Subject: Powered wheelchair that moves the user's right arm and hand

Hello,

We run a rehabilitation research group and need a powered wheelchair with an exoskeleton for the right arm and hand. Our users cannot lift their own arm. They should drive to a table outdoors, reach for a cup and drink. We need two chairs a year. It is a premium product: function comes well before cost.

The chair carries 100 kg at up to 6 km/h on paved paths in dry, sunny weather. It must turn on the spot and move straight sideways. It must climb, descend and park on ramps of 1 in 10, and stop within 1 m from full speed on the level. Each foot support, lowered, must bear 1,000 N (ISO 7176-8). Limits: 1,000 mm wide with the arm hanging, 1,350 mm long with feet on their supports, seat no higher than 650 mm, 180 kg empty.

Each chair is fitted to one person. The first measures 310 mm from shoulder to elbow and 360 mm from elbow to knuckles, with an upper arm 98 mm thick. The arm must rise 80° forward and sideways, turn 65° each way about the upper arm, bend 105° at the elbow and roll 60° each way at the forearm. It carries a 4 kg arm and a drink; count them as 2 kg at the knuckles. The hand must close within 3 seconds. Shoulder and elbow must give way softly in a spasm, and the arm must not drop when power fails.

The user and a helper on foot must each be able to stop everything. The chair must sense obstacles all round, and a helper must be able to push it when it is dead. A session lasts three hours, one of them driving.

Our workshop and regular suppliers cover casting, machining, sheet metal, moulding, welding, composites, printing, gear cutting, joinery, upholstery, finishing and electronics.

Kind regards

The designer's answer:

**What the loads come to**

I calculate with 260 kg laden (2,550 N), ten more than the estimated 150 kg chair and its sitter. I estimate the centre of mass at 127 mm behind the front axle and 550 mm up.

- Ramp of 1 in 10: 2,550 × 0.0995 = 254 N along the slope.
- Arm held out level: 2 × 9.81 × 0.67 m = 13 N m at the shoulder. The exoskeleton beyond the flexion axis adds about 6.5 kg at 0.26 m, or 17 N m. Together that is 30 N m.
- Abduction also carries the flexion joint's sideways offset, about 9 N m at right angles: √(30² + 9²) = 31 N m.

**Choices that shape the chair**

| Question | Chosen | Alternative | Why it loses |
|---|---|---|---|
| Moving sideways | Four mecanum wheels, four motors | Two driven wheels and castors | Cannot move straight sideways |
| | | Four steered wheels | Eight motors, and room for each wheel to swivel |
| Keeping four wheels down | Rear axle rocks 2.9° each way | Front axle rocks | Starts to tip sideways at 59/(550 − 112) = 0.13 g, against 148/(550 − 45) = 0.29 g |
| Upper-arm rotation | Open toothed arc | Closed ring | A helper would have to thread a limp arm through it |
| Elbow motor | In the upper arm, with a rope | On the elbow axis | 1.2 kg moves out 132 mm and adds 1.6 N m to a fully loaded shoulder |
| Softness | Torsion springs in series | Stiff joint with a torque sensor | Yields only while its controller works |
| Seat frame | Bolted slotted profile | Welded tube | Armrest sockets could not slide to suit each user, and every change would mean cutting and welding |

**Wheels that also have to hold**

Each 254 mm wheel has twelve free rollers at 45°. Its drive is used at 15 N m rated, so four push with 4 × 15/0.127 = 472 N against the ramp's 254 N.

The spring brakes give 30 N m each. Facing downhill the rear wheels are lightly loaded, so I count only the front pair: 2 × 30/0.127 = 472 N. That holds the ramp. On the level it stops the chair in 1.67²/(2 × 472/260) = 0.77 m, before brake delay. Much more brake would be dangerous: the chair tips forward at 2,550 × 127/550 = 589 N, or 37 N m per front wheel. The drives peak at 45 N m, so their drivers must be set to keep motor and spring brake together below 37.

A tilt sensor cuts the speed to 3 km/h on slopes over 3°. A lever on the inboard end of each drive releases its brake by a quarter turn.

**Stacking the chair**

The base battery lies in a welded tub between the wheels. The drivers and navigation computer sit in a bay on top of the tub, round the battery's upper end. The seat surface comes out at 569 mm. The 100 mm high arm battery lies behind the seat, because with its strap it needs 105 mm, and only 103 mm is free under the seat board. There it also moves weight off the front axle.

A lap belt is bolted to the seat rails. Without it, only the cushion's friction would hold the sitter against full braking: 100 × 472/260 = 182 N. Two push handles stand 900 mm up, on blocks behind the frame's rear posts. They end 8 mm short of the antennas' tips, so that the chair gets no longer, and they unscrew, because the shell doors draw off at 45°.

The leg tube is 22 × 2.5 mm and the shin tube 16 × 4 mm. With 1,000 N in the middle of a lowered foot plate, at the longest setting, the leg tube sees 204 N m/673 mm³ = 303 MPa. S355 carries that. The shin tube sees 171 N m/377 mm³ = 453 MPa, which S355 would not carry, so it is 42CrMo4. The bolt holes that set the leg's length weaken both tubes further, so the support needs a proof load.

**An arm round somebody else's joints**

The three shoulder axes meet in the user's shoulder. The abduction drive lies behind the backrest, where it adds no width. Only the flexion drive stands outside the shoulder.

| Axis | Range | Rated / peak, N m | Needed, N m | Drive |
|---|---|---|---|---|
| Abduction | 0–90° | 30 / 60 | 31 | Flat motor, 100:1 strain wave gear, spring |
| Flexion | 0–90° | 30 / 60 | 30 | The same |
| Upper-arm rotation | ±75° | 15 / 30 | 11 | Actuator, pinion on arc, 6:1 |
| Elbow | 0–120° | 15 / 30 | 10 | The same motor and gear, rope 55 to 75 mm pulley |
| Forearm roll | ±70° | 2 / 4 | under 1 | Gear motor, pinion on arc, 7.7:1 |

The shoulder motors give 0.5 × 100 = 50 N m before gear losses, so the 30 N m rating is the joint's. Two thin ball bearings carry each shoulder hub, and the gear end of the spring runs in its own crossed roller bearing. That keeps the arm's tilting load off the gear.

At peak torque the shoulder springs twist 60/420 rad = 8° and the elbow's 30/109 rad = 16°. I estimate 1,040 MPa in the shoulder spring against a yield of 1,350 MPa; this needs a test. Encoders at both ends of each spring measure the torque.

At peak, the elbow rope pulls 30/0.0375 = 800 N. An eccentric slides the whole drive to tension it. In the rotation drive a 5.5 mm neck measures torque: 5 N m gives 153 MPa in shear. That axis yields only through its controller.

**Fingers that bend about the user's knuckles**

Four bought screw actuators of 45 N and 20 mm stroke drive the thumb, the index finger, the middle finger, and the ring and little fingers together. Each finger linkage turns about the knuckle of the finger under it, so that finger's ring hardly drags. The little finger has to follow the ring finger's motion. At 10 mm/s a full stroke takes 2 s.

**Making two a year**

Only the roller tread, needed 96 times a year, gets a closed mould; the shell needs simple forms.

| Pieces | Material | Process | What it asks of the shape |
|---|---|---|---|
| Star plates | Stainless 304, 3 mm | Laser, brake | Round-ended reliefs beside the bent tabs |
| Wheel drums; hubs | 6061; 7075 | Turned | Hub keyway broached through |
| Rollers | Natural rubber on 6061 | Cured round turned cores | One profile for all 48 |
| Chassis | S235 | Laser, bend, weld, powder coat | Flat plates and simple channels |
| Frame | 6063 profile | Sawn, drilled | Square ends, washers across the slots |
| Shoulder bracket | S355, 8 mm | Laser, bend, zinc | One 12 mm inside bend |
| Joint housings; output hubs | 6061; 7075 | Turned | Hub bearing seats in one chucking |
| Shoulder springs | 42CrMo4 | Turned, milled, hardened | 4 mm slots open to the sides |
| Elbow spring | H13 | Turned, wire-eroded, hardened | Cuts run straight through |
| Toothed arcs | 7075 | Laser, milled, hobbed | Teeth on the outer edge |
| Covers, cuffs, hand | PA12 | Powder printed | Free shapes, screw bosses included |
| Shell | ABS, 3 mm | Vacuum-formed, trimmed | Two doors and a hood, each with its own draw |
| Pads | Plywood, foam, fabric | Routed, carved, covered | Rounded edges |

Motors, strain wave gears, bearings, curved guides, batteries, computers and laser scanners are bought.

**Power, leads and stops**

The base has 48 V × 15 Ah = 720 Wh. Its electronics take about 55 W. Driving takes about 2,550 × 0.03 × 1.67/0.6 = 213 W, assuming 3% rolling resistance. A session needs 3 × 55 + 213 = 378 Wh.

The arm battery holds 1,180 Wh. Computers and screen take up to 172 W and I allow 100 W for the joints: 816 Wh in three hours.

One hybrid cable runs to each arm axis; those beyond the shoulder hang in loops. The hand's two leads have a spare loop behind the shell door that pays out as the arm reaches. Three stop buttons lie in series: on the left side, at the rear, and on a pendant that a helper can take along. Any one stops wheels, arm and hand.

**Building and reaching it again**

Wheels and joints are built on the bench. The chassis comes first, then wheels, bay, seat frame, electronics, arm, leg supports and shell. The base battery comes out downward on its tray. The shell doors pull off after one push handle, one screw and one lock each.

**Against the brief**

| Target | Verdict |
|---|---|
| 100 kg sitter, 6 km/h | Speed met by calculation: the gearing allows 3 m/s. Seat frame under load to be tested |
| Turn on the spot, move sideways | Met |
| Ramp 1 in 10 | Met by calculation: 472 N against 254 N plus 77 N of rolling resistance |
| Stop within 1 m | 0.77 m plus brake delay; to be tested |
| Foot support 1,000 N | To be tested, because of the bolt holes in both tubes; raised, the knee clamp slips |
| Width 1,000 mm | Met: about 850 mm, flexion cover to screen |
| Length 1,350 mm | About 1,210 mm, foot plates to antennas; met if the shoes overhang the plates by less than 140 mm, to be tested |
| Seat 650 mm | Met: 569 mm |
| Mass 180 kg | Estimated 150 kg; to be weighed |
| Shoulder 80°, rotation 65°, roll 60° | Met at the joints: 90°, 75°, 70°. The hand leads have little length to spare at full reach; to be tested |
| Elbow 105° | Met by calculation: 120°, and 105° with the wrist cover rolled on top. There the cover stays 96 × cos 15° − 111 × sin 15° = 64 mm from the upper arm's axis, and the cuff reaches 56 mm; 12 mm more cover would strike it. The pinion lies 14 mm inside the cover |
| Arm and drink | Moves within peak torque. Held level, narrowly missed: abduction needs 31 N m against 30 rated, and flexion has nothing to spare (change 5 below). Heating to be tested |
| Hand closes in 3 s | 2 s by calculation; grip to be tested |
| Gives way in a spasm | Shoulder lifting and elbow have springs; to be tested. Upper-arm rotation has none: missed there without power |
| Arm stays up without power | Met by calculation: the brakes hold 50 N m at the shoulder against 31, 10 × 6 = 60 N m in upper-arm rotation against 11, and 50 × 75/55 = 68 N m at the elbow against 10. Forearm roll has no brake, so a cup may tilt |
| Stops for user and helper | Met for the helper and for a user whose left hand can press a button; missed for any other user |
| Obstacles all round | Two 270° scanners on opposite corners; shoes may shade the front one. To be tested. Missed for kerbs, drops and table tops, because the scanners see only level planes about 235 and 278 mm up (change 6 below) |
| Pushed when dead | Four levers under the chair free the wheels. The two handles then take 2,550 × 0.03 = 77 N on the level, before the drag of the gears; to be tested. Up the ramp it is 254 + 77 = 331 N, which is work for two helpers. Down the ramp they must hold back 254 − 77 = 177 N, because freed wheels have no brake. For one helper the ramp is a miss: a brake worked from the handles must be added (change 7 below), and the buyer asked whether a dead chair must also go uphill |
| Three-hour session | Met by calculation |
| Arm of 310, 360 and 98 mm | Met as drawn: shoulder to elbow 310 mm, elbow to knuckles 360 mm, upper-arm cuff 98 mm inside |
| Dry, sunny weather | Not shown: heat under the dark shell must be worked out, and scanners and face camera tried in full sun |
| Cup from table to mouth | Not shown: the hand's path and the knees' room under the table must be laid out for the sitter |
| Two a year, premium | Suits the processes; not costed |

Other trade-offs and gaps: there is no joystick, so the user commands the chair through the face camera or an added USB device, which is to be tested; there are no armrests or anti-tip wheels, the joints are unsealed, and another arm length needs new parts.

**Still to be done**

The model below was drawn without the following changes. They hold up its release.

1. Put swivelling anti-tip wheels ahead of the front wheels: full braking tips the chair once its centre of mass lies 127 − 472 × 550/2,550 = 25 mm further forward. Their height must be worked out, so that they clear the foot of a ramp.
2. Add a stop switch at the head rest, in series with the buttons, for a user whose left hand cannot press one. Its place and force must be tried with the sitter, so that the head can press it but does not strike it while driving.
3. Replace the stiff neck in the rotation drive with a soft spring. Its stiffness and size must be worked out, and the drive may grow.
4. Buy the forearm roll motor with a brake, so that a hot drink is not tipped over the user; its weight adds to the shoulder's load. The wrist cover must grow toward the hand to take it, the finger leads that cross there must move, and its cable needs cores for the brake.
5. Give abduction and flexion a higher continuous rating, or lighten the arm beyond them. The gear, motor and spring that follow must be worked out.
6. Add sensors for kerbs, drops and table tops. Their places and fields of view must be worked out.
7. Add a brake worked from the push handles, so that one helper can take the dead chair down a ramp. Its force must be worked out, and the handles must still come off for the shell doors.

design.py (build123d, millimetres) builds the pieces and their assembly, and ends with product, the parts list, where each made piece names the folder of its shop programs. Its other words: bodies: what moves as one, the first standing still; joins: how the copies of a body hold; joints: a tree, each at 0 in the pose drawn; stops: copies that meet at the end of a range; loops: pins that close a linkage; couples: gears, screws, belts and cables; rolls: how it runs on the floor; cables: drawn only; order: each copy with the way it comes from, and how far; show: about six seconds of the product at work; along: threaded on before the wire is fixed; carries: the load of its use; yearly: how many are made in a year; spec: the ratings, loads, sizes and flows of such a product; drives: what moves each axis; tools: tool points with their payload. Part 1 of 6:

FILE: design.py
"""Wheelchair on a mecanum base, with a five-axis arm exoskeleton and a four-drive hand.

x points forward, y to the sitter's left, z up; the origin lies on the floor amid the wheels.
"""
import functools
import math
from contextlib import contextmanager

from build123d import *


# ---------------------------------------------------------------- sizes: wheels
WHEEL_R, WHEEL_X, WHEEL_Y = 127, 223, 207
ROLLERS, ROLLER_CIRCLE_R, ROLLER_SLANT = 12, 108.5, 45
ROLLER_END_R, ROLLER_HALF, CORE_D, ROLLER_AXLE_D, TAB_AT = 12, 53, 16, 10, 56
BUSH_D, BUSH_L, BUSH_FLANGE, BUSH_FLANGE_D, ROLLER_PLAY = 12, 9, 1, 15, 0.3
CORE_HALF = TAB_AT - ROLLER_PLAY - BUSH_FLANGE
STAR_T, STAR_BEND_R, STAR_ROOT, STAR_RELIEF, STAR_TAB_R = 3, 4, 84, 4, 7  # the tabs end 4 inside the tread
TREAD_SHORE = 80  # Shore A: a front wheel sinks 1.5 under 1060 N
DRUM_D, DRUM_BORE, DRUM_HALF, DRUM_PCD, HUB_PCD = 152, 128, 52, 140, 85
DRIVE_D, DRIVE_SHAFT_D, DRIVE_PCD, DRIVE_PILOT_D, DRIVE_KEY, DRIVE_KEYWAY, DRIVE_SHOULDER = 116, 25, 96, 40, 8, 8.08, 21
RELEASE_L, RELEASE_T, RELEASE_SWING, RELEASE_STEM_D, RELEASE_PIN_R = 48, 4, 90, 10, 14  # the brake's lever hangs under the axis, clear of the axle beam

# ---------------------------------------------------------------- sizes: base
TUB_X, TUB_Y, TUB_Z, TUB_T, END_WALL_T = 296, 128, 184, 4, 8
TUB_END = TUB_X + END_WALL_T
WING_Z, WING_T, BAY_X, BAY_Y, BAY_Z, WALL_T, DECK_T, PANEL_T = 280, 5, 302, 224, 285, 4, 4, 1.5
DECK_Z, DECK_TOP = 400, 404
CHEEK_T, BEAM_Z, BEAM_W, BEAM_H, PIVOT_D, LUG_GAP, ROCK = 8, 157, 50, 40, 16, 54, 2.9  # the rear axle rocks, so that the rigid one lies under the sitter
POSTS = [(x, y) for x in (-270, 28, 277) for y in (-205, 205)]
SIDE_SCREWS = [(-278, 297), (-94, 297), (94, 297), (278, 297), (0, 322), (0, 384), *[(x, z) for x in (-288, 288) for z in (320, 380)]]
END_SCREWS = [(y, z) for y in (-206, 206) for z in (300, 314, 385)]
LOOM_SCREWS, TUB_SCREW, DECK_SLOT, DECK_SLOT_PITCH = [(0, 292), (-12, 394), (12, 394), (-64, 386), (64, 386)], (0, 202), (44, 8), (64, 372)
TOW_SCREWS, TOW_EYE = [(0, 268), (0, 246), (0, 228)], (0, 203)
STRIP_SCREWS = [(-140, 233), (140, 233)]
EYES = [(x, y) for x in (-147, 147) for y in (-246, 246)]
FAN_AT, FAN_PITCH = (-227, 327), 32
SCANNER_EAR = [(262, -243), (290, -243)]
FRONT_SCANNER, REAR_SCANNER, SCANNER_PITCH, SCANNER_ARM_T, REAR_SCANNER_RISE = (618, -330), (-365, 300), 40, 8, 43
BATTERY_SCREWS = [(x, y) for x in (-130, 130) for y in (-75, 75)]
BATTERY_HATCH, TRAY_SCREWS = (153, 98), [(x, y) for x in (-120, 0, 120) for y in (-108, 108)]
MOTOR_CABLE_HOLES = [(x, y) for x in (-172, 172) for y in (-85, 85)]
GROMMET_D, SMALL_GROMMET_D, SCANNER_CABLE_HOLE, PLATE_CABLE_HOLE = 20, 12, (230, 306), (-100, 742)
WHEEL_DRIVERS = [(x, y) for x in (-130, 130) for y in (-155, 155)]
NAVIGATOR_AT, CONVERTER_AT, CONTACTOR_AT, FUSE_BLOCK_AT, TILT_SENSOR_AT, RISER_AT = (240, 0), (-215, 55), (-215, -55), (0, -150), (0, 150), (-90, 110)
REAR_DEVICES = [("Stop button", 0, 376), ("USB socket", -36, 342), ("USB socket", 36, 342), ("Selector switch", -18, 306), ("Green button", 18, 306),
                ("Network socket", -128, 378), ("Network socket", -168, 378), ("Charger socket", 120, 330), ("Round socket", -64, 316), ("Round socket", -86, 316),
                ("Round socket", -108, 316), ("Antenna", -82, 386), ("Antenna", 82, 386), ("Voltage display", -156, 326)]
M12_DEVICES = ("Round socket", "Antenna")

# ---------------------------------------------------------------- sizes: seat and frame
PROFILE, PROFILE_CORE, FRAME_Y = 30, 6.8, 210
PROFILE_SIDE = [(15, -15), (15, -4), (12.8, -4), (12.8, -8.25), (10.2, -8.25), (6, -4.05), (6, 4.05), (10.2, 8.25), (12.8, 8.25), (12.8, 4), (15, 4)]  # slot 8
FRAME_WASHER_T, WASHER_ROOM = 2, 26  # the washers bridge the slot and bear on the profile's corners
FRAME_IN, FRAME_OUT = FRAME_Y - PROFILE / 2, FRAME_Y + PROFILE / 2
PLATE_Z, PLATE_TOP, RAIL_Z, RAIL_REAR, RAIL_FRONT = 420, 425, 513, -360, 356
RAIL_UNDER, RAIL_TOP = RAIL_Z - PROFILE / 2, RAIL_Z + PROFILE / 2
LEG_XS, CROSS_XS, SEAT_SCREW_Y, LEG_SCREW_Z = (-320, 5, 305), (-345, -30, 330), 150, 483
UPRIGHT_X, UPRIGHT_TOP, BEAM_ZS, POST_X, POST_TOP, SIDE_RAIL_Z = -65, 1150, (1045, 1135), -280, 880, 865
UPRIGHT_BACK, UPRIGHT_FRONT = UPRIGHT_X - PROFILE / 2, UPRIGHT_X + PROFILE / 2
BEAM_HOLE_YS, HEAD_Y, HEAD_TOP, HEAD_SCREW_ZS, NAME_SCREW_ZS = (-120, -30, 30, 120), 90, 1315, (1190, 1270), (1240, 1302)
BOARD_T, CLOTH_T, PAD_R, BACK_SCREW_ZS = 12, 1, 10, (610, 950)
SEAT_PAD = dict(start=-46, end=383, half=224, edge=40, crown=40)
BACK_PAD = dict(start=572, end=1003, half=224, edge=31, crown=56)
HEAD_PAD = dict(start=1165, end=1319, half=106, edge=31, crown=31)
GUSSET_T, LEFT_GUSSET_T, GUSSET_SCREWS = 3, 6, [(-240, RAIL_Z), (-110, RAIL_Z), (UPRIGHT_X, 560), (UPRIGHT_X, 835), (POST_X, 560), (POST_X, 835)]
RACK_T, RACK_SCREW_ZS, COMPUTER_AT, ROUTER_AT, DIN_Y, DIN_ZS = 3, (660, 800), (45, 765), (0, 90), -148, (730, 880)
ARM_BATTERY, STRAP_YS, STRAP_T, STRAP_FOOT, STRAP_GAP, STOP_X = (-300, -130, 185, 100), (-110, 110), 2, 18, 3, -210
SOCKET_XS, SOCKET_Z, SOCKET_PLATE_T, SOCKET_PLATE_SCREWS = (-99, -68, -37), 468, 2, (-142, -19)
FUSE_BOX_AT, CHARGE_DISPLAY_AT, COMPUTER_CONVERTER_AT = (68, -180), (100, 180), (-50, -45)
MAIN_SWITCH_AT = (230, 170)
ARMREST_SCREWS, ARMREST_AT, ARMREST_H, DOOR_REST_Z = [(120, RAIL_Z), (198, RAIL_Z)], (160, 468), 86, 720
BELT_SCREW, BELT_W, BELT_T = (60, RAIL_Z), 50, 3
HANDLE_SCREW_ZS, HANDLE_Z, HANDLE_BLOCK_T, HANDLE_D, HANDLE_L, HANDLE_HOLE = (785, 835), 900, 30, 28, 165, 36  # the push handles end 8 short of the antennas' tips
PENDANT, PENDANT_H, PENDANT_AT, CRADLE_SCREW_Z = 68, 54, (60, 150), 60  # the pendant's place is measured from the foot of the left armrest socket
ARM_DRIVERS, WIRING_BOARD_AT, CONTROLLER_AT = [(-242 + 35 * k, 600) for k in range(5)], (-170, 690), (-170, 792)
WIRING_BOARD, HAND_BOARD, HAND_BOARD_PITCH, PCB_T = (130, 76), (96, 38), (88, 30), 1.6
WIRING_BOARD_HOLES = [(-60, -33), (-11, -33), (11, -33), (60, -33), (-60, 33), (60, 33)]
WIRING_PILLARS = [(WIRING_BOARD_AT[0] + x, WIRING_BOARD_AT[1] + y) for x, y in WIRING_BOARD_HOLES]
DRIVER_PLUG_XS, DRIVER_PLUG_Y, SUPPLY_PLUG, FINGER_PLUG_XS, FINGER_PLUG_Y = (44, 22, 0, -22, -44), -30, (44, 28), (-27, -9, 9, 27), -13  # on the boards
HAND_PLUGS = [(-42, -5), (-42, 5)]  # supply and line
SCREEN_ARM_Z, SCREEN_ARM, SCREEN_ARM_BOLTS, SCREEN_AT, SCREEN_TURN, SCREEN_LEAN, VESA = 945, 25, (-200, UPRIGHT_X), (537, 249, 995), -45, 20, 75
SCREEN_ARM_ENDS, SCREEN_FOOT_XS, CAMERA_X = (-225, 625), (588, 612), 500

# ---------------------------------------------------------------- sizes: leg supports
KNEE, HANGER_Y, LEG_Y, LEG_BEND_Z, LEG_SLANT, LEG_BEND_R, KNEE_RANGE = (491, 644), 237, 259, 508, 20, 60, 60
LEG_TUBE_D, LEG_TUBE_WALL, SHIN_TUBE_D, SHIN_WALL, LEG_TUBE_RUN, SLIDER_BOLT, SLIDER_STEP, SHIN_TOP, SHIN_LENGTH = 22, 2.5, 16, 4, 150, -110, 15, -40, 415
CALF_AT, CALF_R, CALF_SPAN, SLIDER_HOLE = (70, -102), 69, (-64, 80), 5.2  # a close fit on the bolt keeps the foot plate square
HANGER_SCREWS, KNEE_STOP_R, KNEE_D, KNEE_HALF, KNEE_SOCKET = [(374, 478), (374, 496)], 22, 60, 13, 15
KNEE_AXLE_D, KNEE_SEAT_D, KNEE_HEXAGON, KNEE_SLEEVE_L, HANGER_DOWEL, RAIL_KEY = 16, 18, 14, 6, (377, 512), (RAIL_Z, FRAME_Y + 12.5)
KNEE_CAP_TAIL, KNEE_CAP_TURN, KNEE_PAD_SCREW, KNEE_PAD_T, HANGER_FLUTE = 50, 14, (429, 538), 10, (397, 412, 470, 544)

# ---------------------------------------------------------------- sizes: shell
SHELL_T, SHELL_FRONT, SHELL_FULLNESS, SEAM_Y = 3, -40, 3.6, 5
SHELL_ROWS = [(380, -419, 284), (470, -427, 285), (570, -430, 286), (670, -429, 286), (770, -425, 286), (860, -415, 286), (945, -399, 285), (1020, -376, 283),
              (1085, -348, 280), (1135, -318, 273), (1175, -284, 261), (1204, -248, 242), (1224, -210, 213), (1235, -170, 172), (1239, -130, 125)]  # z, rear x, half width
DOOR_EDGE = [(112, 394, 8), (120, 518, 12), (140, 534, 8), (146, 961, 8), (55, 969, 12), (51, 1052, 40), (38, 1095, 20), (22, 1109, 12), (-6, 1204, 6), (-45, 1207, 60),
             (-103, 1180, 200), (-160, 1137, 200), (-248, 1060, 6)]  # as seen along the door's draw
HOOD_EDGE = [(218, 0, 0), (227, -13, 0), (262, -53, 200), (311, -95, 200), (357, -124, 0), (410, -155, 30), (428, -199, 6), (536, -205, 12)]  # likewise
HOOD_TILT, TRIM_W, TRIM_T = 30, 5, 1.2
CATCH_AT, UPPER_CATCH_AT, HOOD_TAB_AT, CATCH_T = (-196, DOOR_REST_Z), (-141, 1164), (-128, 1176), 3
DOOR_SCREW, DOOR_INNER_Y, LOCK_AT, RUBBER_T, SQUEEZED_T = (-136, 477), 281.6, (-191, 523), 1.5, 1.3

# ---------------------------------------------------------------- sizes: arm
SHOULDER_AT, UPPER_ARM = (100, -220, 1075), 310
ABDUCTION, FLEXION, ROTATION, ELBOW_BEND, HAND_ROLL = 9, 18, -17, 70, 40
J1_BACK, J2_OUT, LINK_T, BRACKET_T, BRACKET_R, BRACKET_OUT = 212, 72, 8, 8, 12, 92
BRACKET_SCREWS = [(x, y) for x in (-123, -105) for y in (6, 52)]
CLIP_EYE, CLIP_EYE_D, CLIP_SCREWS, GUARD_SCREWS = (83, 90), 20, [(-180, 52), (-180, 6)], [(-120, -36), (-62, -36)]
# The series-elastic joint, along its axis from the output face
JOINT_D, JOINT_PCD, HUB_D, LINK_PCD, LINK_PILOT_D, TUBE_D, SEAT_D = 76, 69.5, 58, 48, 36, 45, 58
MOUNT_Z, HOUSING_Z, BEARING_ZS, SPRING_Z, GEAR_Z, SPLINE_Z, MOTOR_Z, FLANGE_Z, CAP_Z, BRAKE_Z, COVER_Z = 12, 20, (16, 36), 3, 61, 81, 88, 96, 116, 122, 142
SPRING_D, SPRING_L, SPRING_PCD, SPRING_FLANGE, SPRING_SLOT, SPRING_BRIDGE, SHOULDER_LEAF = 35, 55, 25, 7, 4, 4, 3.3
ELBOW_MIDDLE_LEAF, ELBOW_SIDE_LEAF, ELBOW_SLOT, ELBOW_SLOT_R, ELBOW_ROOT_R, ELBOW_BRIDGE, ELBOW_FLANGE, ELBOW_NOTCH = 2.5, 2.65, 4.25, 2, 1, 3, 5, 2  # the elbow's torsion bar
ELBOW_WAIST_D, ELBOW_PILOT_L = 33, 4.5  # the waist lets the twisted leaves swing inside the hub
SHOULDER_SPRING_D, CLIP_GROOVE, CLIP_GROOVE_W = 37, 1.5, 1.6
BOSS_D, BOSS_T, BOSS_PCD, FLEXSPLINE_BORE, FLEXSPLINE_D = 27.2, 3, 19, 10, 45  # the output face of a size 17 cup set (CSG-17-2A): six holes for M5
ENCODER_Z, ENCODER_T, DISC_T, DISC_D, DISC_SEAT_D, AIR_GAP, CARRIER_D, CARRIER_Z = 49, 3, 2, 54, 42, 0.5, 50, 58.5  # the two sensing rings lie back to back from ENCODER_Z
PLUG_W, PLUG_T, PLUG_FROM, PLUG_TO, PLUG_WINDOW, ROTATION_PLUG_ANGLE = 7, 2.6, 25.5, 43, 9, 315  # an encoder's plug goes in through the wall, and its grip stays outside
DISC_ZS = (ENCODER_Z - AIR_GAP - DISC_T, ENCODER_Z + 2 * ENCODER_T + AIR_GAP)
SHOULDER_RANGE, HUB_PIN_ANGLE, HUB_PIN_Z, HUB_PIN_DEPTH, JOINT_STOP_R, JOINT_STOP_LEAD = 90, 222, 4.7, 7, 36, 12.2  # the hub's pin meets a dowel one degree past each end
LEAD_SLOT, SOCKET_SCREW_ANGLES, JOINT_CABLE_D = 7, (253, 287), 7.5
GEAR_RATIO, SPLINE_PCD, STATOR_D, MOTOR_D, CAP_PCD, BRAKE_PCD, COVER_ANGLES, COVER_SEAT_Z = 100, 54, 50, 62, 56, 38, (168, 212), 130
# Shoulder rotation: a carriage on a toothed arc, heights from the shoulder centre
ARC_MODULE, ARC_TEETH, PINION_TEETH, ARC_IN, ARC_SPAN, ARC_TOP, ARC_T, ARC_RAIL_R = 1.5, 132, 22, 64, 99, -94, 10, 78
SHELF_TOP, SHELF_T, PINION_FORE, ROTATION_SPRING_Z, ROTATION_END, ROTATION_D = -120, 10, 43, -164, -181, 64
ROTATION_BAR_L, ROTATION_NECK_D, ROTATION_NECK_R, ACTUATOR_D, ACTUATOR_L, ROTATION_RIM, ROTATION_RIM_D = 22, 5.5, 2, 48, 38, 2.5, 39
ROTATION_RIM_BORE = SPRING_D + 0.1  # room for what hardening does to the bar
ROTATION_RING_ZS = (ROTATION_SPRING_Z + ROTATION_RIM - AIR_GAP - ENCODER_T, ROTATION_SPRING_Z + ROTATION_BAR_L - ROTATION_RIM + AIR_GAP)
PINION_OUT = math.sqrt((ARC_MODULE * (ARC_TEETH + PINION_TEETH) / 2) ** 2 - PINION_FORE ** 2)
FOOT_H, FOOT_SCREWS, BLOCK_SCREWS = 21, [(81, y) for y in (-6, 10, 26, 42)], [(x, y) for x in (77, 90) for y in (-9, 9)]
SHELF_SCREWS, WRIST_SCREW_ANGLES = [(66, y) for y in (-52, -34, 34, 52)], (-85, -50, 50, 85)
ARC_SCREW_ANGLES, ARC_STOPS = (-85, -50, -20, 13, 50, 85), [(90, -95), (90, 95)]  # the stops as radius and angle
BOX_OUT, BOX_TOP, BOX_BOTTOM, BOX_SCREW_ZS = 173, -90, -223, (-125, -172)
# Elbow: a drive in the upper arm's box turns the joint's pulley by a rope
PLATE_IN, PLATE_OUT, ELBOW_DRIVE_AT, ELBOW_DRIVE_OUT, DRIVE_ANGLES = 62, 70, (-29, -178), 34, (5, 70, 135, 190)
ROPE_D, ROPE_OUT, ELBOW_PULLEY_D, DRIVE_PULLEY_D, PULLEY_PCD, ELBOW_PCD, FOREARM_IN, ELBOW_SPRING_Z = 2.5, 85, 75, 55, 65, 51, 48, 63
ECCENTRIC_D, DRIVE_TRAVEL, GROOVE_HALF, BALL_POCKET_D, DRIVE_POCKET_ANGLE, ELBOW_POCKET_ANGLES = 22, 4, 4, 5.5, 116, (304, 320)  # the drive slides each way by its travel: 8 mm of rope
SLEEVE_FLANGE, PULLEY_BEARING_ZS, SLEEVE_RING_D, SLEEVE_LEAD_ZS, SLEEVE_LEAD_ANGLE, LEAD_WAY = 80, (83, 90), 43, (77.5, 107.5), 210, (3, 20.2)
ELBOW_RANGE, ELBOW_STOP_R, ELBOW_STOP_LEAD = 120, 43, 52  # the forearm link meets a stop one degree past each end
ELBOW_COVER_OUT, ELBOW_COVER_SCREWS, ROPE_GUARD_SCREWS = 134, [(-53, 9), (-53, -7)], [(0, -232), (-24, -252)]
# The cuffs are crescents, twice as thick at the root as at the tips; each strap is folded round a bar at both tips. At the drives' peaks they see under 20 MPa
CUFF_WALL, CUFF_SPAN, CUFF_SLOT, STRAP_W, WEBBING_T = 5, 106, (90, 95), 30, 1.5
ARM_CUFF_R, ARM_CUFF_ZS, CUFF_SCREWS, CUFF_SEAT = 49, (-200, -140), [(fore, z) for fore in (-35, 35) for z in (-193, -147)], 7
# Forearm rotation, along the forearm from the elbow
WRIST_MODULE, WRIST_TEETH, WRIST_PINION_TEETH, WRIST_IN, WRIST_SPAN, WRIST_RAIL_R, WRIST_PINION_ANGLE = 1, 138, 18, 48, 100, 58, -25
WRIST_RAIL_SPAN, WRIST_STOP_ANGLES = 91, (-94.5, 94.5)
WRIST_Z, WRIST_T, WRIST_PLATE_Z, WRIST_PLATE_T, WRIST_MOTOR_PCD = 110, 8, 132, 6, 21  # at full bend the arc's upper end stays 11 off an upper arm of 98
WRIST_LINK_SCREWS, WRIST_BLOCK_SCREWS = [(52, -17), (52, 17), (61.5, -7), (61.5, 7)], [(x, y) for x in (53, 66) for y in (-10, 10)]
BEAM_SCREWS = [(76, 14), (86, 14), (68, 44), (86, 44)]
BEAM_IN, BEAM_OUT, BEAM_LOW, BEAM_HIGH, BEAM_END, HAND_BOARD_AT = 62, 92, -53, -5, 354, (250, -29)
WRIST_COVER_OUT, WRIST_COVER_SCREWS = 116, [(183, 7), (172, 0), (181, -11)]
BEAM_LID, BEAM_LID_T, BEAM_LID_SCREWS, BEAM_GROMMET = (190, 314), 2, [(193.5, -18), (193.5, -40)], (206, BEAM_LOW, 71)
BEAM_HATCH, BEAM_HATCH_T, BEAM_HATCH_SCREWS = (215, 246), 1.5, [(232, -14), (232, -44)]
ORTHOSIS_SCREWS = [(322, -36), (339, -36)]
WRIST_CUFF_R, WRIST_CUFF_ZS, WRIST_CUFF_SCREWS, WRIST_CUFF_SEAT = 42, (139, 190), [(x, y) for x in (160, 182) for y in (-13, -31)], 6
# Finger module: a six-bar linkage, its pivots measured from the sitter's knuckle. Over the stroke it bends the knuckle from 10 to 54 degrees and the middle joint from 17 to 55,
# and keeps that joint within 0.2 of its circle round the knuckle. Base, bridge and stay are tongues; lever, coupler and tip link are forks.
LEVER_FOOT, STAY_FOOT, LEVER_HEAD, COUPLER_FOOT, COUPLER_HEAD, BRIDGE_END, STAY_END = (-21, 25), (0, 42), (12, 53), (-48, 40), (-24, 71), (62, 5), (50, -5)
COUPLER_KNEE, CASE_PIVOT, ACTUATOR_SLANT, ACTUATOR_EYES, STROKE = (-24, 85), (-14, 88), -36, 52, 20
FIRST_PHALANX, KNUCKLE_BEND, MIDDLE_BEND, RING_AT, RING_L, RING_BORE, RING_WALL, RING_SLIT = 45, 30, 35, 8, 14, 20, 2, 5
TONGUE, CHEEK_IN, CHEEK_OUT, EYE_R, PIN_HOLE, PIVOT_HOLE, PILOT_HOLE = 3, 3.3, 6.5, 4.5, 3.3, 3.2, 2.2
KNUCKLE_X, KNUCKLE_Y, MIDDLE_FINGER_Z, FINGER_PITCH, FINGER_FLOOR, FINGER_SCREWS = 360, 25, -8, 25, 18, (-56, -40)
ORTHOSIS_ENDS, ORTHOSIS_SIDE, ORTHOSIS_T, HAND_STRAP_W, PALM_STRAP_X, CARPAL_STRAP_X = (226, 352), -55, 5, 20, 327, 256
# Thumb module: one lever beside the hand, on the axis of the thumb's root joint; it swings 34 degrees toward the index finger.
THUMB_AT, THUMB_SPREAD, THUMB_HORN_R, THUMB_HORN_ANGLE, THUMB_RING_AT, THUMB_RING_BORE, THUMB_RING_IN = (294, 14), 52, 34, 84, 62, 26, 17
THUMB_DISC_D, THUMB_LEVER_T, THUMB_PLAY, THUMB_DRIVE_OUT = 36, 8, 0.3, 12

PITCH = {3: 0.5, 4: 0.7, 5: 0.8, 6: 1, 8: 1.25, 10: 1.5, 12: 1.75}
CLEAR = {3: 3.4, 4: 4.5, 5: 5.5, 6: 6.6, 8: 9, 10: 11}
UP, DOWN, FORE, AFT, LEFT, RIGHT = (0, 0, 1), (0, 0, -1), (1, 0, 0), (-1, 0, 0), (0, 1, 0), (0, -1, 0)
CUT, KEEP = Mode.SUBTRACT, Mode.INTERSECT
SATIN_BLACK, BLUE, WHITE, BLACK, CARBON, CLOTH = "#1d1e21 anodised", "#0f58cf paint", "white plastic", "black plastic", "#131416 paint", "#23408e fabric"
ALU, ALU_SHEET, PROFILE_ALU, STEEL, STAINLESS, TURNED_STAINLESS = ("aluminium 6061-T6", "aluminium 5052-H32", "aluminium 6063-T6", "mild steel S235",
                                                                 "stainless steel 304", "stainless steel 303")
STRONG_STEEL = "structural steel S355"

# ================================================================ features
PIECES, MAKERS, THREADS = {}, {}, []


def made(name, material, finish, **more):
    """Lists a piece that the shop makes."""
    def listed(make):
        PIECES[name] = {"folder": make.__name__.removeprefix("make_"), "material": material, "finish": finish, **more}
        MAKERS[name] = make
        return make
    return listed


def bought(name, sold_as, finish, grams, material="steel", **more):
    """Lists a piece that is bought."""
    def listed(make):
        PIECES[name] = {"bought": sold_as, "finish": finish, "material": material, "grams": grams, **more}
        MAKERS[name] = make
        return make
    return listed


def polar(r, angle, centre=(0, 0)):
    return centre[0] + r * math.cos(math.radians(angle)), centre[1] + r * math.sin(math.radians(angle))


def ring(pcd, count, start=0, centre=(0, 0)):
    return [polar(pcd / 2, start + 360 * k / count, centre) for k in range(count)]


def corners(w, h, centre=(0, 0)):
    return [(centre[0] + i * w / 2, centre[1] + j * h / 2) for i in (-1, 1) for j in (-1, 1)]


def at_z(points, z):
    return [(p[0], p[1], z) for p in points]


def at_y(points, y):
    return [(p[0], y, p[1]) for p in points]


def at_x(points, x):
    return [(x, p[0], p[1]) for p in points]


def against(way):
    return tuple(-v for v in way)


def facing(point, way):
    return Plane(point, z_dir=way).location


def outline(points, plane=Plane.XY):
    """A sketch through points; a third number rounds that corner."""
    with BuildSketch() as sketch:
        Polygon(*[p[:2] for p in points], align=None)
        for p in points:
            if len(p) > 2 and p[2]:
                fillet(sketch.vertices().sort_by_distance((p[0], p[1], 0))[0], p[2])
    return sketch.sketch.moved(plane.location)


def hull(discs):
    """The outline round discs (x, y, r), listed anticlockwise, as a sketch."""
    lines, edges = [], []
    for (x0, y0, r0), (x1, y1, r1) in zip(discs, discs[1:] + discs[:1]):
        angle = math.degrees(math.atan2(y1 - y0, x1 - x0) - math.acos((r0 - r1) / math.hypot(x1 - x0, y1 - y0)))
        lines.append((polar(r0, angle, (x0, y0)), polar(r1, angle, (x1, y1)), angle))
    for (x, y, r), before, after in zip(discs, lines[-1:] + lines, lines):
        edges += [Edge.make_three_point_arc(before[1], polar(r, before[2] + (after[2] - before[2]) % 360 / 2, (x, y)), after[0]), Edge.make_line(*after[:2])]
    return Face(Wire(edges))


def slab(shape, z0, z1, plane=Plane.XY, mode=Mode.ADD):
    """Extrudes a sketch, or an outline's points, from z0 to z1 above the plane."""
    sketch = outline(shape) if isinstance(shape, list) else shape
    extrude(sketch.moved(plane.offset(z0).location), z1 - z0, dir=plane.z_dir, mode=mode)


def block(x0, x1, y0, y1, z0, z1, r=0, plane=Plane.XY, mode=Mode.ADD):
    slab([(x0, y0, r), (x1, y0, r), (x1, y1, r), (x0, y1, r)], z0, z1, plane, mode)


def rod(d, z0, z1, points=((0, 0),), plane=Plane.XY, mode=Mode.ADD):
    with Locations(*[plane.location * Pos(p[0], p[1], (z0 + z1) / 2) for p in points]):
        Cylinder(d / 2, z1 - z0, mode=mode)


def turned(section, lead_in=0.4, mode=Mode.ADD):
    """Revolves a half section (r, z), listed anticlockwise, about z; its square outside corners get a lead-in."""
    points = []
    for before, here, after in zip(section[-1:] + section, section, section[1:] + section[:1]):
        a, b = Vector(*before) - Vector(*here), Vector(*after) - Vector(*here)
        if lead_in and here[0] > 0 and b.cross(a).Z > 0 and abs(a.dot(b)) < 1e-6 and min(a.length, b.length) > 2.4 * lead_in:
            points += [tuple(Vector(*here) + v.normalized() * lead_in)[:2] for v in (a, b)]
        else:
            points.append(here)
    revolve(outline(points, Plane.XZ), Axis.Z, mode=mode)


def stepped(outside, inside=()):
    """The half section of a turned piece from its steps (d, z0, z1), both lists from the bottom up."""
    bore = [(d / 2, z) for d, z0, z1 in inside for z in (z0, z1)] or [(0, outside[0][1]), (0, outside[-1][2])]
    return [(d / 2, z) for d, z0, z1 in outside for z in (z0, z1)] + bore[::-1]


def sector(r0, r1, span, z0, z1, mode=Mode.ADD):
    """Part of a ring, span degrees to each side of +x."""
    with BuildSketch(Plane.XZ.rotated((0, 0, -span))) as section:
        Polygon((r0, z0), (r1, z0), (r1, z1), (r0, z1), align=None)
    revolve(section.sketch, Axis.Z, 2 * span, mode=mode)


def holes(points, way, d, depth):
    """Plain holes into the face that looks along way."""
    with Locations(*[facing(p, way) for p in points]):
        Cylinder(d / 2, depth, align=(Align.CENTER, Align.CENTER, Align.MAX), mode=CUT)


def blind_hole(point, way, d, depth):
    """A hole that ends in the drill's point."""
    with BuildPart(mode=Mode.PRIVATE) as drill:
        turned([(0, -depth - 0.3 * d), (d / 2, -depth), (d / 2, 0), (0, 0)], 0)
    add(drill.part.moved(facing(point, way)), mode=CUT)


@functools.cache
def tap_hole(d, depth):
    core, floor = (d - PITCH[d]) / 2, -depth - 2 * PITCH[d]
    with BuildPart() as part:
        turned([(0, floor - 0.6 * core), (core, floor), (core, -depth), (d / 2, -depth), (d / 2, 0), (0, 0)], 0)
    return part.part


def thread(point, way, d, length, male=False, pitch=None):
    THREADS.append({"male": male, "d": d, "pitch": pitch or PITCH[d], "from": list(point), "to": list(Vector(point) - Vector(way) * length)})


def tapped(points, way, d, depth, through=False, pitch=None):
    """Tapped holes, drawn at the major diameter; a blind one is drilled two pitches deeper."""
    if through:
        holes(points, way, d, depth)
    else:
        cutter = tap_hole(d, depth)
        with Locations(*[facing(p, way) for p in points]):
            add(cutter, mode=CUT)
    for p in points:
        thread(p, way, d, depth, pitch=pitch)


def fold(plane, a, b, angle, t, r):
    """Bends a sheet (0 to t above the plane) up along a to b, or down if the angle is negative. Gives the plane of the flange, which lies to the left of a to b."""
    start, end = plane.from_local_coords(a), plane.from_local_coords(b)
    edge = Plane(start, x_dir=end - start, z_dir=plane.z_dir)
    axis = Axis(edge.from_local_coords((0, 0, t + r if angle > 0 else -r)), edge.x_dir * math.copysign(1, angle))
    length = (end - start).length
    revolve(outline([(0, 0), (length, 0), (length, t), (0, t)], Plane(start, x_dir=edge.x_dir, z_dir=-edge.y_dir)), axis, abs(angle))
    pivot = Pos(0, 0, t + r if angle > 0 else -r)
    return Plane(edge.location * pivot * Rot(angle, 0, 0) * pivot.inverse())


def gear(module, teeth, span=180, backlash=0.1):
    """The outline's points of involute teeth of 20 degrees, one of them on +x; of an arc, those within span of it."""
    pitch_r = module * teeth / 2
    base, root, tip = pitch_r * math.cos(math.radians(20)), pitch_r - 1.25 * module, pitch_r + module
    involute = lambda r: math.tan(a := math.acos(min(base / r, 1))) - a
    half = lambda r: math.degrees((math.pi * module / 2 - backlash) / (2 * pitch_r) + involute(pitch_r) - involute(r))
    radii = sorted({root, max(base, root), pitch_r, tip}) if teeth < 60 else [root, tip]
    count = math.ceil(span * teeth / 360)
    return [polar(r, 360 * k / teeth + side * half(r)) for k in range(-count + (span == 180), count + 1) for side in (-1, 1) for r in radii[::-side]]


def mirrored(shape, plane):
    with BuildPart() as part:
        add(shape)
        mirror(about=plane, mode=Mode.REPLACE)
    return part.part


# ================================================================ standard parts
SCREWS = {"cap": ("Cap screw", "ISO4762", "M"), "button": ("Button screw", "ISO7380", "M"), "sunk": ("Countersunk screw", "ISO10642", "M"),
          "tapping": ("Tapping screw", "TAPPING", ""), "set": ("Set screw", "ISO4026", "M")}
DRIVE_TRAIN_SCREWS = ("cap", "sunk", "set")  # high-tensile, and always fitted with thread lock
CAP_HEAD = {3: 5.5, 4: 7, 5: 8.5, 6: 10, 8: 13, 10: 16}
BUTTON_HEAD = {3: 5.7, 4: 7.6, 5: 9.5, 6: 10.5, 8: 14, 10: 17.5}
KEY = {3: 2, 4: 2.5, 5: 3, 6: 4, 8: 5, 10: 6}
NUTS = {3: (5.5, 2.4), 4: (7, 3.2), 5: (8, 4.7), 6: (10, 5.2), 8: (13, 6.8), 12: (18, 10.8)}


def make_screw(kind, d, length):
    shank = [(0, -length), (d / 2, -length)]
    with BuildPart() as part:
        if kind == "cap":
            turned([*shank, (d / 2, 0), (CAP_HEAD[d] / 2, 0), (CAP_HEAD[d] / 2, d), (0, d)], 0)
        elif kind == "button":
            r = BUTTON_HEAD[d] / 2
            turned([*shank, (d / 2, 0), (r, 0), (r, 0.12 * d), (0.45 * r, 0.55 * d), (0, 0.55 * d)], 0)
        elif kind == "sunk":
            turned([*shank, (d / 2, -0.62 * d), (1.12 * d, 0), (0, 0)], 0)
        elif kind == "tapping":
            turned([(0, -length), (0.1 * d, -length), (d / 2, 0.8 * d - length), (d / 2, 0), (0.95 * d, 0), (0.95 * d, 0.48 * d), (0.62 * d, 0.83 * d), (0, 0.83 * d)], 0)
        else:
            turned([*shank, (d / 2, 0), (0, 0)], 0)
        top = {"cap": d, "button": 0.55 * d, "tapping": 0.83 * d}.get(kind, 0)
        slab(ring(1.155 * KEY.get(d, 0.6 * d) * {"cap": 1.25, "set": 0.75}.get(kind, 1), 6), top - 0.35 * d, top, mode=CUT)
    return part.part


def make_nut(d, lock=True):
    with BuildPart() as part:
        slab(ring(1.155 * NUTS[d][0], 6), 0, NUTS[d][1])
        if lock:
            rod(0.94 * NUTS[d][0], NUTS[d][1], d + 1 if d < 5 else 1.35 * NUTS[d][1])
        rod(d, 0, 2 * d, mode=CUT)
    return part.part


def make_ring(bore, outside, width, lead_in=0):
    with BuildPart() as part:
        turned(stepped([(outside, 0, width)], [(bore, 0, width)]), lead_in)
    return part.part


def make_pin(d, z0, z1, bore=0):
    with BuildPart() as part:
        turned(stepped([(d, z0, z1)], [(bore, z0, z1)] if bore else []), 0)
    return part.part


def standard(name, sold_as, make, *sizes, **more):
    PIECES.setdefault(name, {"bought": sold_as, **more})
    MAKERS.setdefault(name, functools.partial(make, *sizes))
    return name


def bearing(name, sold_as, bore, outside, width, grams=None):
    """A bearing as its two rings."""
    split = bore + 0.32 * (outside - bore)
    more = lambda share: {"finish": "steel", "material": "steel", "grams": round(grams * share)} if grams else {}
    standard(f"{name} inner ring", sold_as, make_ring, bore, split, width, 0.3, **more(0.35))
    standard(f"{name} outer ring", sold_as, make_ring, split + 0.1, outside, width, 0.3, **more(0.65))


bearing("Bearing 6800", "BEARING 6800", 10, 19, 5)
bearing("Bearing 6901", "BEARING 6901", 12, 24, 6)
bearing("Bearing 6707", "ball bearing 6707-2RS 35 x 44 x 5", SPRING_D, 44, 5, 15)
bearing("Bearing 6809", "ball bearing 6809-2RS 45 x 58 x 7", TUBE_D, SEAT_D, 7, 40)
bearing("Crossed roller bearing", "crossed roller bearing 40 x 51 x 5", 40, 51, 5, 27)
bearing("Gear bearing", "crossed roller bearing 50 x 61 x 5", CARRIER_D, 61, 5, 32)
standard("Washer M6", "ISO7089 M6", make_ring, 6.4, 12, 1.6)
standard("Washer M4", "ISO7089 M4", make_ring, 4.3, 9, 0.8)
standard("Frame washer M6", "large washer ISO 7094 6.6 x 22 x 2", make_ring, 6.6, 22, FRAME_WASHER_T, finish="stainless steel", material="stainless steel", grams=5)
standard("Frame washer M8", "large washer ISO 7093 8.4 x 24 x 2", make_ring, 8.4, 24, FRAME_WASHER_T, finish="stainless steel", material="stainless steel", grams=6)
standard("Spring washer", "conical spring washer DIN 6796 M10, drawn flat", make_ring, 10.5, 23, 2.5, finish="blackened steel", material="spring steel", grams=6)
standard("Hub washer", "shaft end washer 8.4 x 32 x 3", make_ring, 8.4, 32, 3, finish="zinc steel", material="steel", grams=17)
standard("Rubber washer", "rubber washer 6.4 x 16 x 1.5", make_ring, 6.4, 16, RUBBER_T, finish="black rubber", material="rubber EPDM", grams=1)
standard("Friction washer", "fibre friction washer 36 x 16.2 x 1", make_ring, 16.2, 36, 1, finish=BLACK, material="phenolic laminate", grams=1)
standard("Stop pin", "hardened dowel ISO 8734 6 x 16", make_pin, 6, 0, 16, finish="steel", material="hardened steel", grams=3.5)
standard("Dowel", "hardened dowel ISO 8734 8 x 20", make_pin, 8, 0, 20, finish="steel", material="hardened steel", grams=8)
standard("Stop dowel", "hardened dowel ISO 8734 8 x 18", make_pin, 8, 0, 18, finish="steel", material="hardened steel", grams=7)
standard("Nut M8, thread lock", "ISO4032 M8", make_nut, 8, False)
standard("Pivot sleeve", "spacer sleeve 6.2 x 9 x 8.6", make_ring, 6.2, 9, THUMB_LEVER_T + 2 * THUMB_PLAY, finish="brass", material="brass", grams=2.4)
standard("Door catch", "mushroom fastener, self-adhesive foam-backed dot 22 mm", make_pin, 22, 0, CATCH_T / 2, finish="black rubber", material="foam", grams=0.5)
standard("Threaded insert", "INSERT M6x12", make_pin, 7, -12, 0, 6)


def make_snap_ring(shaft):
    root = (shaft - CLIP_GROOVE) / 2
    with BuildPart() as part:
        sector(root, root + 2.3, 170, 0, 1.5)
    return part.part


standard("Circlip", "flat wire snap ring without lugs, SW 45, 2.3 x 1.5", make_snap_ring, TUBE_D, finish="blackened steel", material="spring steel", grams=3.6, flexible=True)
standard("Hub circlip", "flat wire snap ring without lugs, SW 40, 2.3 x 1.5", make_snap_ring, 40, finish="blackened steel", material="spring steel", grams=3.2, flexible=True)


def hexagon_nut(d, across, height, pitch):
    with BuildPart() as part:
        slab(ring(1.155 * across, 6), 0, height)
        rod(d, 0, height, mode=CUT)
        thread((0, 0, height), UP, d, height, pitch=pitch)
    return part.part


@bought("Panel nut M22", "panel nut M22 x 1", BLACK, 3, "PA6")
def make_panel_nut_m22():
    return hexagon_nut(22, 25, 5, 1)


@bought("Panel nut M12", "panel nut M12 x 1", "nickel", 2, "brass")
def make_panel_nut_m12():
    return hexagon_nut(12, 15, 3, 1)


@bought("Slot nut", "slot nut M6 for slot 8", "zinc steel", 8)
def make_slot_nut():
    with BuildPart() as part:  # z = 0 is the profile's face; x runs along the slot
        slab([(-3.8, -0.6), (-3.8, -2.2), (-7.5, -2.2), (-7.5, -4.6), (-4.2, -7.9), (4.2, -7.9), (7.5, -4.6), (7.5, -2.2), (3.8, -2.2), (3.8, -0.6)], -8, 8, Plane.YZ)
        tapped([(0, 0, -0.6)], UP, 6, 7.3, True)
    return part.part


@bought("T-nut", "pronged T-nut M6 x 9", "zinc steel", 4)
def make_t_nut():
    with BuildPart() as part:
        turned(stepped([(7.55, -9, 0), (19, 0, 1.2)]), 0)
        tapped([(0, 0, 1.2)], UP, 6, 10.2, True)
    return part.part


def make_grommet(hole):
    with BuildPart() as part:
        turned(stepped([(hole + 0.1, -6, 0), (hole + 4, 0, 1.5)], [(hole - 3, -6, 1.5)]))
    return part.part


standard("Large grommet", "push-in rubber grommet for a 20 mm hole", make_grommet, GROMMET_D, finish="black rubber", material="rubber EPDM", grams=1)
standard("Small grommet", "push-in rubber grommet for a 12 mm hole", make_grommet, SMALL_GROMMET_D, finish="black rubber", material="rubber EPDM", grams=0.5)


@bought("Eye bolt", "eye bolt DIN 580 M8", "stainless steel", 60)
def make_eye_bolt():
    with BuildPart() as part:
        turned([(0, -13), (4, -13), (4, 0), (10, 0), (10, 3), (6, 8), (0, 8)], 0)
        with Locations(Pos(0, 0, 20) * Rot(90, 0, 0)):
            Torus(14, 4)
        thread((0, 0, 0), UP, 8, 13, male=True)
    return part.part


def pillar(length):
    with BuildPart() as part:
        slab(ring(6.35, 6), 0, length)
        rod(3, -5, 0)
        thread((0, 0, 0), UP, 3, 5, male=True)
        tapped([(0, 0, length)], UP, 3, min(length - 2.5, 10))
    return part.part


@bought("Board pillar", "hexagon pillar M3 x 8, male and female", "nickel", 2, "brass")
def make_board_pillar():
    return pillar(8)


@bought("Cover pillar", "hexagon pillar M3 x 60, male and female", "aluminium", 4, "aluminium")
def make_cover_pillar():
    return pillar(60)


# ================================================================ wheels (z is the axle, pointing outward)
def star_plate(hand, inner):
    """Twelve teeth, each with a tab that is bent square to its roller."""
    setback = STAR_BEND_R * math.tan(math.radians(ROLLER_SLANT / 2))
    line = TAB_AT * math.sqrt(2) - DRUM_HALF - setback
    eye = DRUM_HALF * math.sqrt(2) - TAB_AT - setback
    tip, step = ROLLER_CIRCLE_R + STAR_TAB_R, 360 / ROLLERS
    tooth = [(96, 5), (tip, line - 9), (tip, line), (STAR_ROOT - STAR_RELIEF, line)]
    with BuildPart() as tab:
        flange = fold(Plane.XY.offset(DRUM_HALF), (STAR_ROOT, line), (tip, line), -ROLLER_SLANT, STAR_T, STAR_BEND_R)
        width, middle = tip - STAR_ROOT, ROLLER_CIRCLE_R - STAR_ROOT
        slab([(0, 0), (width, 0), (width, eye), polar(STAR_TAB_R, 135, (middle, eye)), (0, 4)], 0, STAR_T, flange)
        rod(2 * STAR_TAB_R, 0, STAR_T, [(middle, eye)], flange)
        rod(CLEAR[5], 0, STAR_T, [(middle, eye)], flange, CUT)
    with BuildPart() as part:
        slab([polar(math.hypot(x, y), math.degrees(math.atan2(y, x)) + step * k) for k in range(ROLLERS) for x, y in tooth], DRUM_HALF, DRUM_HALF + STAR_T)
        face = DRUM_HALF + STAR_T
        with PolarLocations(0, ROLLERS):
            rod(STAR_RELIEF, DRUM_HALF, face, [(STAR_ROOT - STAR_RELIEF / 2, line)], mode=CUT)  # the bend's relief ends round: the roller's load passes it at every turn
            add(tab.part)
        holes(at_z(ring(DRUM_PCD, 12, 15), face), UP, CLEAR[5], STAR_T)
        if inner:
            holes([(0, 0, face)], UP, DRIVE_D + 6, STAR_T)
        else:
            holes(at_z(ring(HUB_PCD, 6), face), UP, CLEAR[6], STAR_T)
        if hand < 0:
            mirror(about=Plane.XZ, mode=Mode.REPLACE)
    return part.part


@made("Outer star plate A", STAINLESS, "stainless steel")
def make_outer_star_plate_a():
    return star_plate(1, False)


@made("Outer star plate B", STAINLESS, "stainless steel")
def make_outer_star_plate_b():
    return star_plate(-1, False)


@made("Inner star plate A", STAINLESS, "stainless steel")
def make_inner_star_plate_a():
    return star_plate(1, True)


@made("Inner star plate B", STAINLESS, "stainless steel")
def make_inner_star_plate_b():
    return star_plate(-1, True)


@made("Wheel drum", ALU, "aluminium")
def make_wheel_drum():
    with BuildPart() as part:
        turned(stepped([(DRUM_D, -DRUM_HALF, DRUM_HALF)], [(DRUM_BORE, -DRUM_HALF, DRUM_HALF)]))
        tapped(at_z(ring(DRUM_PCD, 12, 15), DRUM_HALF), UP, 5, 11)
        tapped(at_z(ring(DRUM_PCD, 6, 15), -DRUM_HALF), DOWN, 5, 11)
    return part.part


@made("Wheel hub", "aluminium 7075-T6", "aluminium")
def make_wheel_hub():
    with BuildPart() as part:
        turned(stepped([(50, DRIVE_SHOULDER, 38), (100, 38, DRUM_HALF)], [(DRIVE_SHAFT_D, DRIVE_SHOULDER, 40), (36, 40, DRUM_HALF)]))
        block(0, 15.8, -DRIVE_KEYWAY / 2, DRIVE_KEYWAY / 2, DRIVE_SHOULDER, 40, mode=CUT)  # keyway, DIN 6885, D10
        tapped(at_z(ring(HUB_PCD, 6), DRUM_HALF), UP, 6, 14, True)
    return part.part


@made("Roller tread", "rubber NR", "#6d6b68 rubber")
def make_roller_tread():
    with BuildPart() as part:
        with BuildSketch(Plane.XZ):
            with BuildLine():
                ThreePointArc((ROLLER_END_R, -ROLLER_HALF), (WHEEL_R - ROLLER_CIRCLE_R, 0), (ROLLER_END_R, ROLLER_HALF))
                Polyline((ROLLER_END_R, ROLLER_HALF), (CORE_D / 2, ROLLER_HALF), (CORE_D / 2, -ROLLER_HALF), (ROLLER_END_R, -ROLLER_HALF))
            make_face()
        revolve(axis=Axis.Z)
    return part.part


@made("Roller core", ALU, "aluminium")
def make_roller_core():
    with BuildPart() as part:
        turned(stepped([(CORE_D, -CORE_HALF, CORE_HALF)], [(BUSH_D, -CORE_HALF, CORE_HALF)]), 0)
    return part.part


@bought("Roller bush", "flanged dry-running polymer bush 10 x 12 x 10, flange 15, friction 0.1", "dark grey plastic", 0.8, "PA6")
def make_roller_bush():
    with BuildPart() as part:  # the flange takes the drive's thrust against the tab
        turned(stepped([(BUSH_D + 0.04, -BUSH_L, 0), (BUSH_FLANGE_D, 0, BUSH_FLANGE)], [(ROLLER_AXLE_D + 0.08, -BUSH_L, BUSH_FLANGE)]), 0)
    return part.part


@made("Roller axle", TURNED_STAINLESS, "stainless steel")
def make_roller_axle():
    with BuildPart() as part:
        turned(stepped([(ROLLER_AXLE_D, -TAB_AT, TAB_AT)]))
        tapped([(0, 0, TAB_AT)], UP, 5, 9)
        tapped([(0, 0, -TAB_AT)], DOWN, 5, 9)
    return part.part


# With a sitter of 100 kg (2550 N, 127 behind the front axle and 550 high) each brake pulls 236 N. They hold on 11.8 degrees straight down and on 15 at 45 degrees to the fall line,
# where the drives climb 10.7, and stop the chair from 6 km/h in 0.7 m on the level and 1.5 m down 6 degrees. The rear wheels skid before they lift: to tip, the front pair would need 37 N m each.
BRAKE_TORQUE = 30
WHEEL_DRIVE = f"hub drive 48 V 500 W, 20 N m rated and 50 peak at its shaft: brushless motor with encoder, planetary gearbox 12:1, spring brake {BRAKE_TORQUE} N m at the shaft with hand release"
DRIVE_BACK = TUB_Y + CHEEK_T - WHEEL_Y
RELEASE_Z, RELEASE_ON = DRIVE_BACK - 22, -90 - RELEASE_SWING / 2


@bought("Wheel drive case", WHEEL_DRIVE, "grey paint", 4450, "aluminium")
def make_wheel_drive_case():
    past = math.degrees(math.asin((RELEASE_STEM_D + 4.1) / 2 / RELEASE_PIN_R))
    with BuildPart() as part:
        turned(stepped([(DRIVE_PILOT_D, DRIVE_BACK - 4, DRIVE_BACK), (DRIVE_D, DRIVE_BACK, 6), (80, 6, DRIVE_SHOULDER - 2)]), 1)
        rod(32.1, -20, DRIVE_SHOULDER, mode=CUT)
        rod(RELEASE_STEM_D + 0.1, DRIVE_BACK - 4, DRIVE_BACK + 12, mode=CUT)
        rod(4, RELEASE_Z, DRIVE_BACK - 4, [polar(RELEASE_PIN_R, a) for a in (RELEASE_ON - past, RELEASE_ON + RELEASE_SWING + past)])  # the lever's stops
        tapped(at_z(ring(DRIVE_PCD, 4, 45), DRIVE_BACK), DOWN, 8, 16)
    return part.part

@bought("Brake release lever", WHEEL_DRIVE, "red paint", 35)
def make_brake_release_lever():
    with BuildPart() as part:  # a quarter turn lifts the brake, so that the chair can be pushed; the brake's springs hold its cam at either end
        rod(RELEASE_STEM_D, RELEASE_Z, DRIVE_BACK + 11.9)
        slab(hull([(0, 0, RELEASE_STEM_D / 2), (*polar(RELEASE_L, RELEASE_ON), RELEASE_STEM_D / 2)]), RELEASE_Z, RELEASE_Z + RELEASE_T)
    return part.part


@bought("Wheel drive shaft", WHEEL_DRIVE, "steel", 330)
def make_wheel_drive_shaft():
    with BuildPart() as part:
        turned(stepped([(32, -19.9, DRIVE_SHOULDER), (DRIVE_SHAFT_D - 0.02, DRIVE_SHOULDER, 39.5)]))
        block(0, 15.5, -DRIVE_KEY / 2 + 0.02, DRIVE_KEY / 2 - 0.02, DRIVE_SHOULDER, 38)
        tapped([(0, 0, 39.5)], UP, 8, 20)
    return part.part


# ================================================================ chassis: a welded tub under a bay with polished panels
@made("Chassis tub", STEEL, "black paint")
def make_chassis_tub():
    inner, floor = TUB_Y - TUB_T, TUB_Z + TUB_T
    with BuildPart() as part:
        slab([(-TUB_Y, WING_Z), (-TUB_Y, TUB_Z, 2 * TUB_T), (TUB_Y, TUB_Z, 2 * TUB_T), (TUB_Y, WING_Z), (inner, WING_Z), (inner, floor, TUB_T), (-inner, floor, TUB_T),
              (-inner, WING_Z)], -TUB_X, TUB_X, Plane.YZ)
        block(-BATTERY_HATCH[0], BATTERY_HATCH[0], -BATTERY_HATCH[1], BATTERY_HATCH[1], TUB_Z, floor, 10, mode=CUT)
        tapped(at_z(TRAY_SCREWS, floor), UP, 6, TUB_T, True)
        holes(at_z(MOTOR_CABLE_HOLES, floor), UP, GROMMET_D, TUB_T)
        for side in (-1, 1):
            tapped(at_y([*STRIP_SCREWS, TUB_SCREW], side * TUB_Y), (0, side, 0), 4, TUB_T, True)
    return part.part


@made("Battery tray", STEEL, "black paint")
def make_battery_tray():
    x, y = BATTERY_HATCH[0] + 4, BATTERY_HATCH[1] + 20
    with BuildPart() as part:
        block(-x, x, -y, y, 0, TUB_T, 10)
        holes(at_z(BATTERY_SCREWS + TRAY_SCREWS, TUB_T), UP, CLEAR[6], TUB_T)
    return part.part


@made("Tub end wall", STEEL, "black paint")
def make_tub_end_wall():
    with BuildPart() as part:
        slab([(-TUB_Y, WING_Z), (-TUB_Y, TUB_Z, 2 * TUB_T), (TUB_Y, TUB_Z, 2 * TUB_T), (TUB_Y, WING_Z)], 0, END_WALL_T)
        tapped(at_z(TOW_SCREWS, END_WALL_T), UP, 6, END_WALL_T, True)
        tapped(at_z([TOW_EYE], END_WALL_T), UP, 8, END_WALL_T, True)
    return part.part


@made("Tow plate", STAINLESS, "stainless steel")
def make_tow_plate():
    with BuildPart() as part:
        slab([(-TUB_Y, 176, 5), (TUB_Y, 176, 5), (TUB_Y, 256, 5), (40, 279, 20), (-40, 279, 20), (-TUB_Y, 256, 5)], 0, TUB_T)
        holes(at_z(TOW_SCREWS, TUB_T), UP, CLEAR[6], TUB_T)
        holes(at_z([TOW_EYE], TUB_T), UP, CLEAR[8], TUB_T)
    return part.part


@made("Rub strip", STAINLESS, "stainless steel")
def make_rub_strip():
    with BuildPart() as part:
        block(-160, 160, 217, 249, 0, PANEL_T, 14)
        holes(at_z(STRIP_SCREWS, PANEL_T), UP, CLEAR[4], PANEL_T)
    return part.part


def lugs(at, pitch):
    """The two screw places of a bought box."""
    return [(at[0] - pitch / 2, at[1]), (at[0] + pitch / 2, at[1])]


BAY_BOXES = [*[("Wheel driver", at, 130) for at in WHEEL_DRIVERS], ("Navigation computer", NAVIGATOR_AT, 108), ("Base converter", CONVERTER_AT, 70), ("Base contactor", CONTACTOR_AT, 60),
             ("Base fuse block", FUSE_BLOCK_AT, 84), ("Tilt sensor", TILT_SENSOR_AT, 56)]


@made("Wing plate", STEEL, "black paint")
def make_wing_plate():
    with BuildPart() as part:
        block(-TUB_END, TUB_END, -BAY_Y - 2, BAY_Y + 2, 0, WING_T, 2)
        for x, y in EYES:
            slab(hull([(x - 22, y * 0.86, 6), (x, y, 14), (x + 22, y * 0.86, 6)][::1 if y < 0 else -1]), 0, WING_T)
        for turn in (0, 180):
            block(246, TUB_END, -259, -BAY_Y + 10, 0, WING_T, 6, Plane.XY.rotated((0, 0, turn)))
        block(-165, 165, -110, 110, 0, WING_T, 12, mode=CUT)
        holes(at_z(POSTS, WING_T), UP, CLEAR[8], WING_T)
        holes(at_z(EYES, WING_T), UP, CLEAR[8], WING_T)
        holes(at_z(SCANNER_EAR + [against(p) for p in SCANNER_EAR], WING_T), UP, CLEAR[6], WING_T)
        tapped(at_z([p for _, at, pitch in BAY_BOXES for p in lugs(at, pitch)], WING_T), UP, 4, WING_T, True)
    return part.part


@made("Bay wall", STEEL, "black paint")
def make_bay_wall():
    x, y, lip = BAY_X - WALL_T, BAY_Y - WALL_T, -190
    with BuildPart() as part:
        slab([(-BAY_X, lip), (-BAY_X, -BAY_Y, 2 * WALL_T), (BAY_X, -BAY_Y, 2 * WALL_T), (BAY_X, lip), (x, lip), (x, -y, WALL_T), (-x, -y, WALL_T), (-x, lip)], BAY_Z, DECK_Z)
        tapped(at_y(SIDE_SCREWS, -BAY_Y), RIGHT, 4, WALL_T, True)
        for end in (-1, 1):
            tapped(at_x([p for p in END_SCREWS if p[0] < 0], end * BAY_X), (end, 0, 0), 4, WALL_T, True)
        holes(at_y([FAN_AT], -BAY_Y), RIGHT, 34, WALL_T)
        holes(at_y(corners(FAN_PITCH, FAN_PITCH, FAN_AT), -BAY_Y), RIGHT, CLEAR[3], WALL_T)
        holes(at_y([SCANNER_CABLE_HOLE], -BAY_Y), RIGHT, SMALL_GROMMET_D, WALL_T)
    return part.part


def side_panel(fan):
    with BuildPart() as part:
        block(-BAY_X - PANEL_T, BAY_X + PANEL_T, BAY_Z + 0.5, DECK_TOP, 0, PANEL_T, 1)
        holes(at_z(SIDE_SCREWS, PANEL_T), UP, CLEAR[4], PANEL_T)
        holes(at_z([SCANNER_CABLE_HOLE], PANEL_T), UP, SMALL_GROMMET_D, PANEL_T)
        if fan:
            holes(at_z([FAN_AT], PANEL_T), UP, 34, PANEL_T)
            holes(at_z(corners(FAN_PITCH, FAN_PITCH, FAN_AT), PANEL_T), UP, CLEAR[3], PANEL_T)
    return part.part


@made("Right side panel", STAINLESS, "polished stainless steel")
def make_right_side_panel():
    return side_panel(True)


@made("Left side panel", STAINLESS, "polished stainless steel")
def make_left_side_panel():
    return side_panel(False)
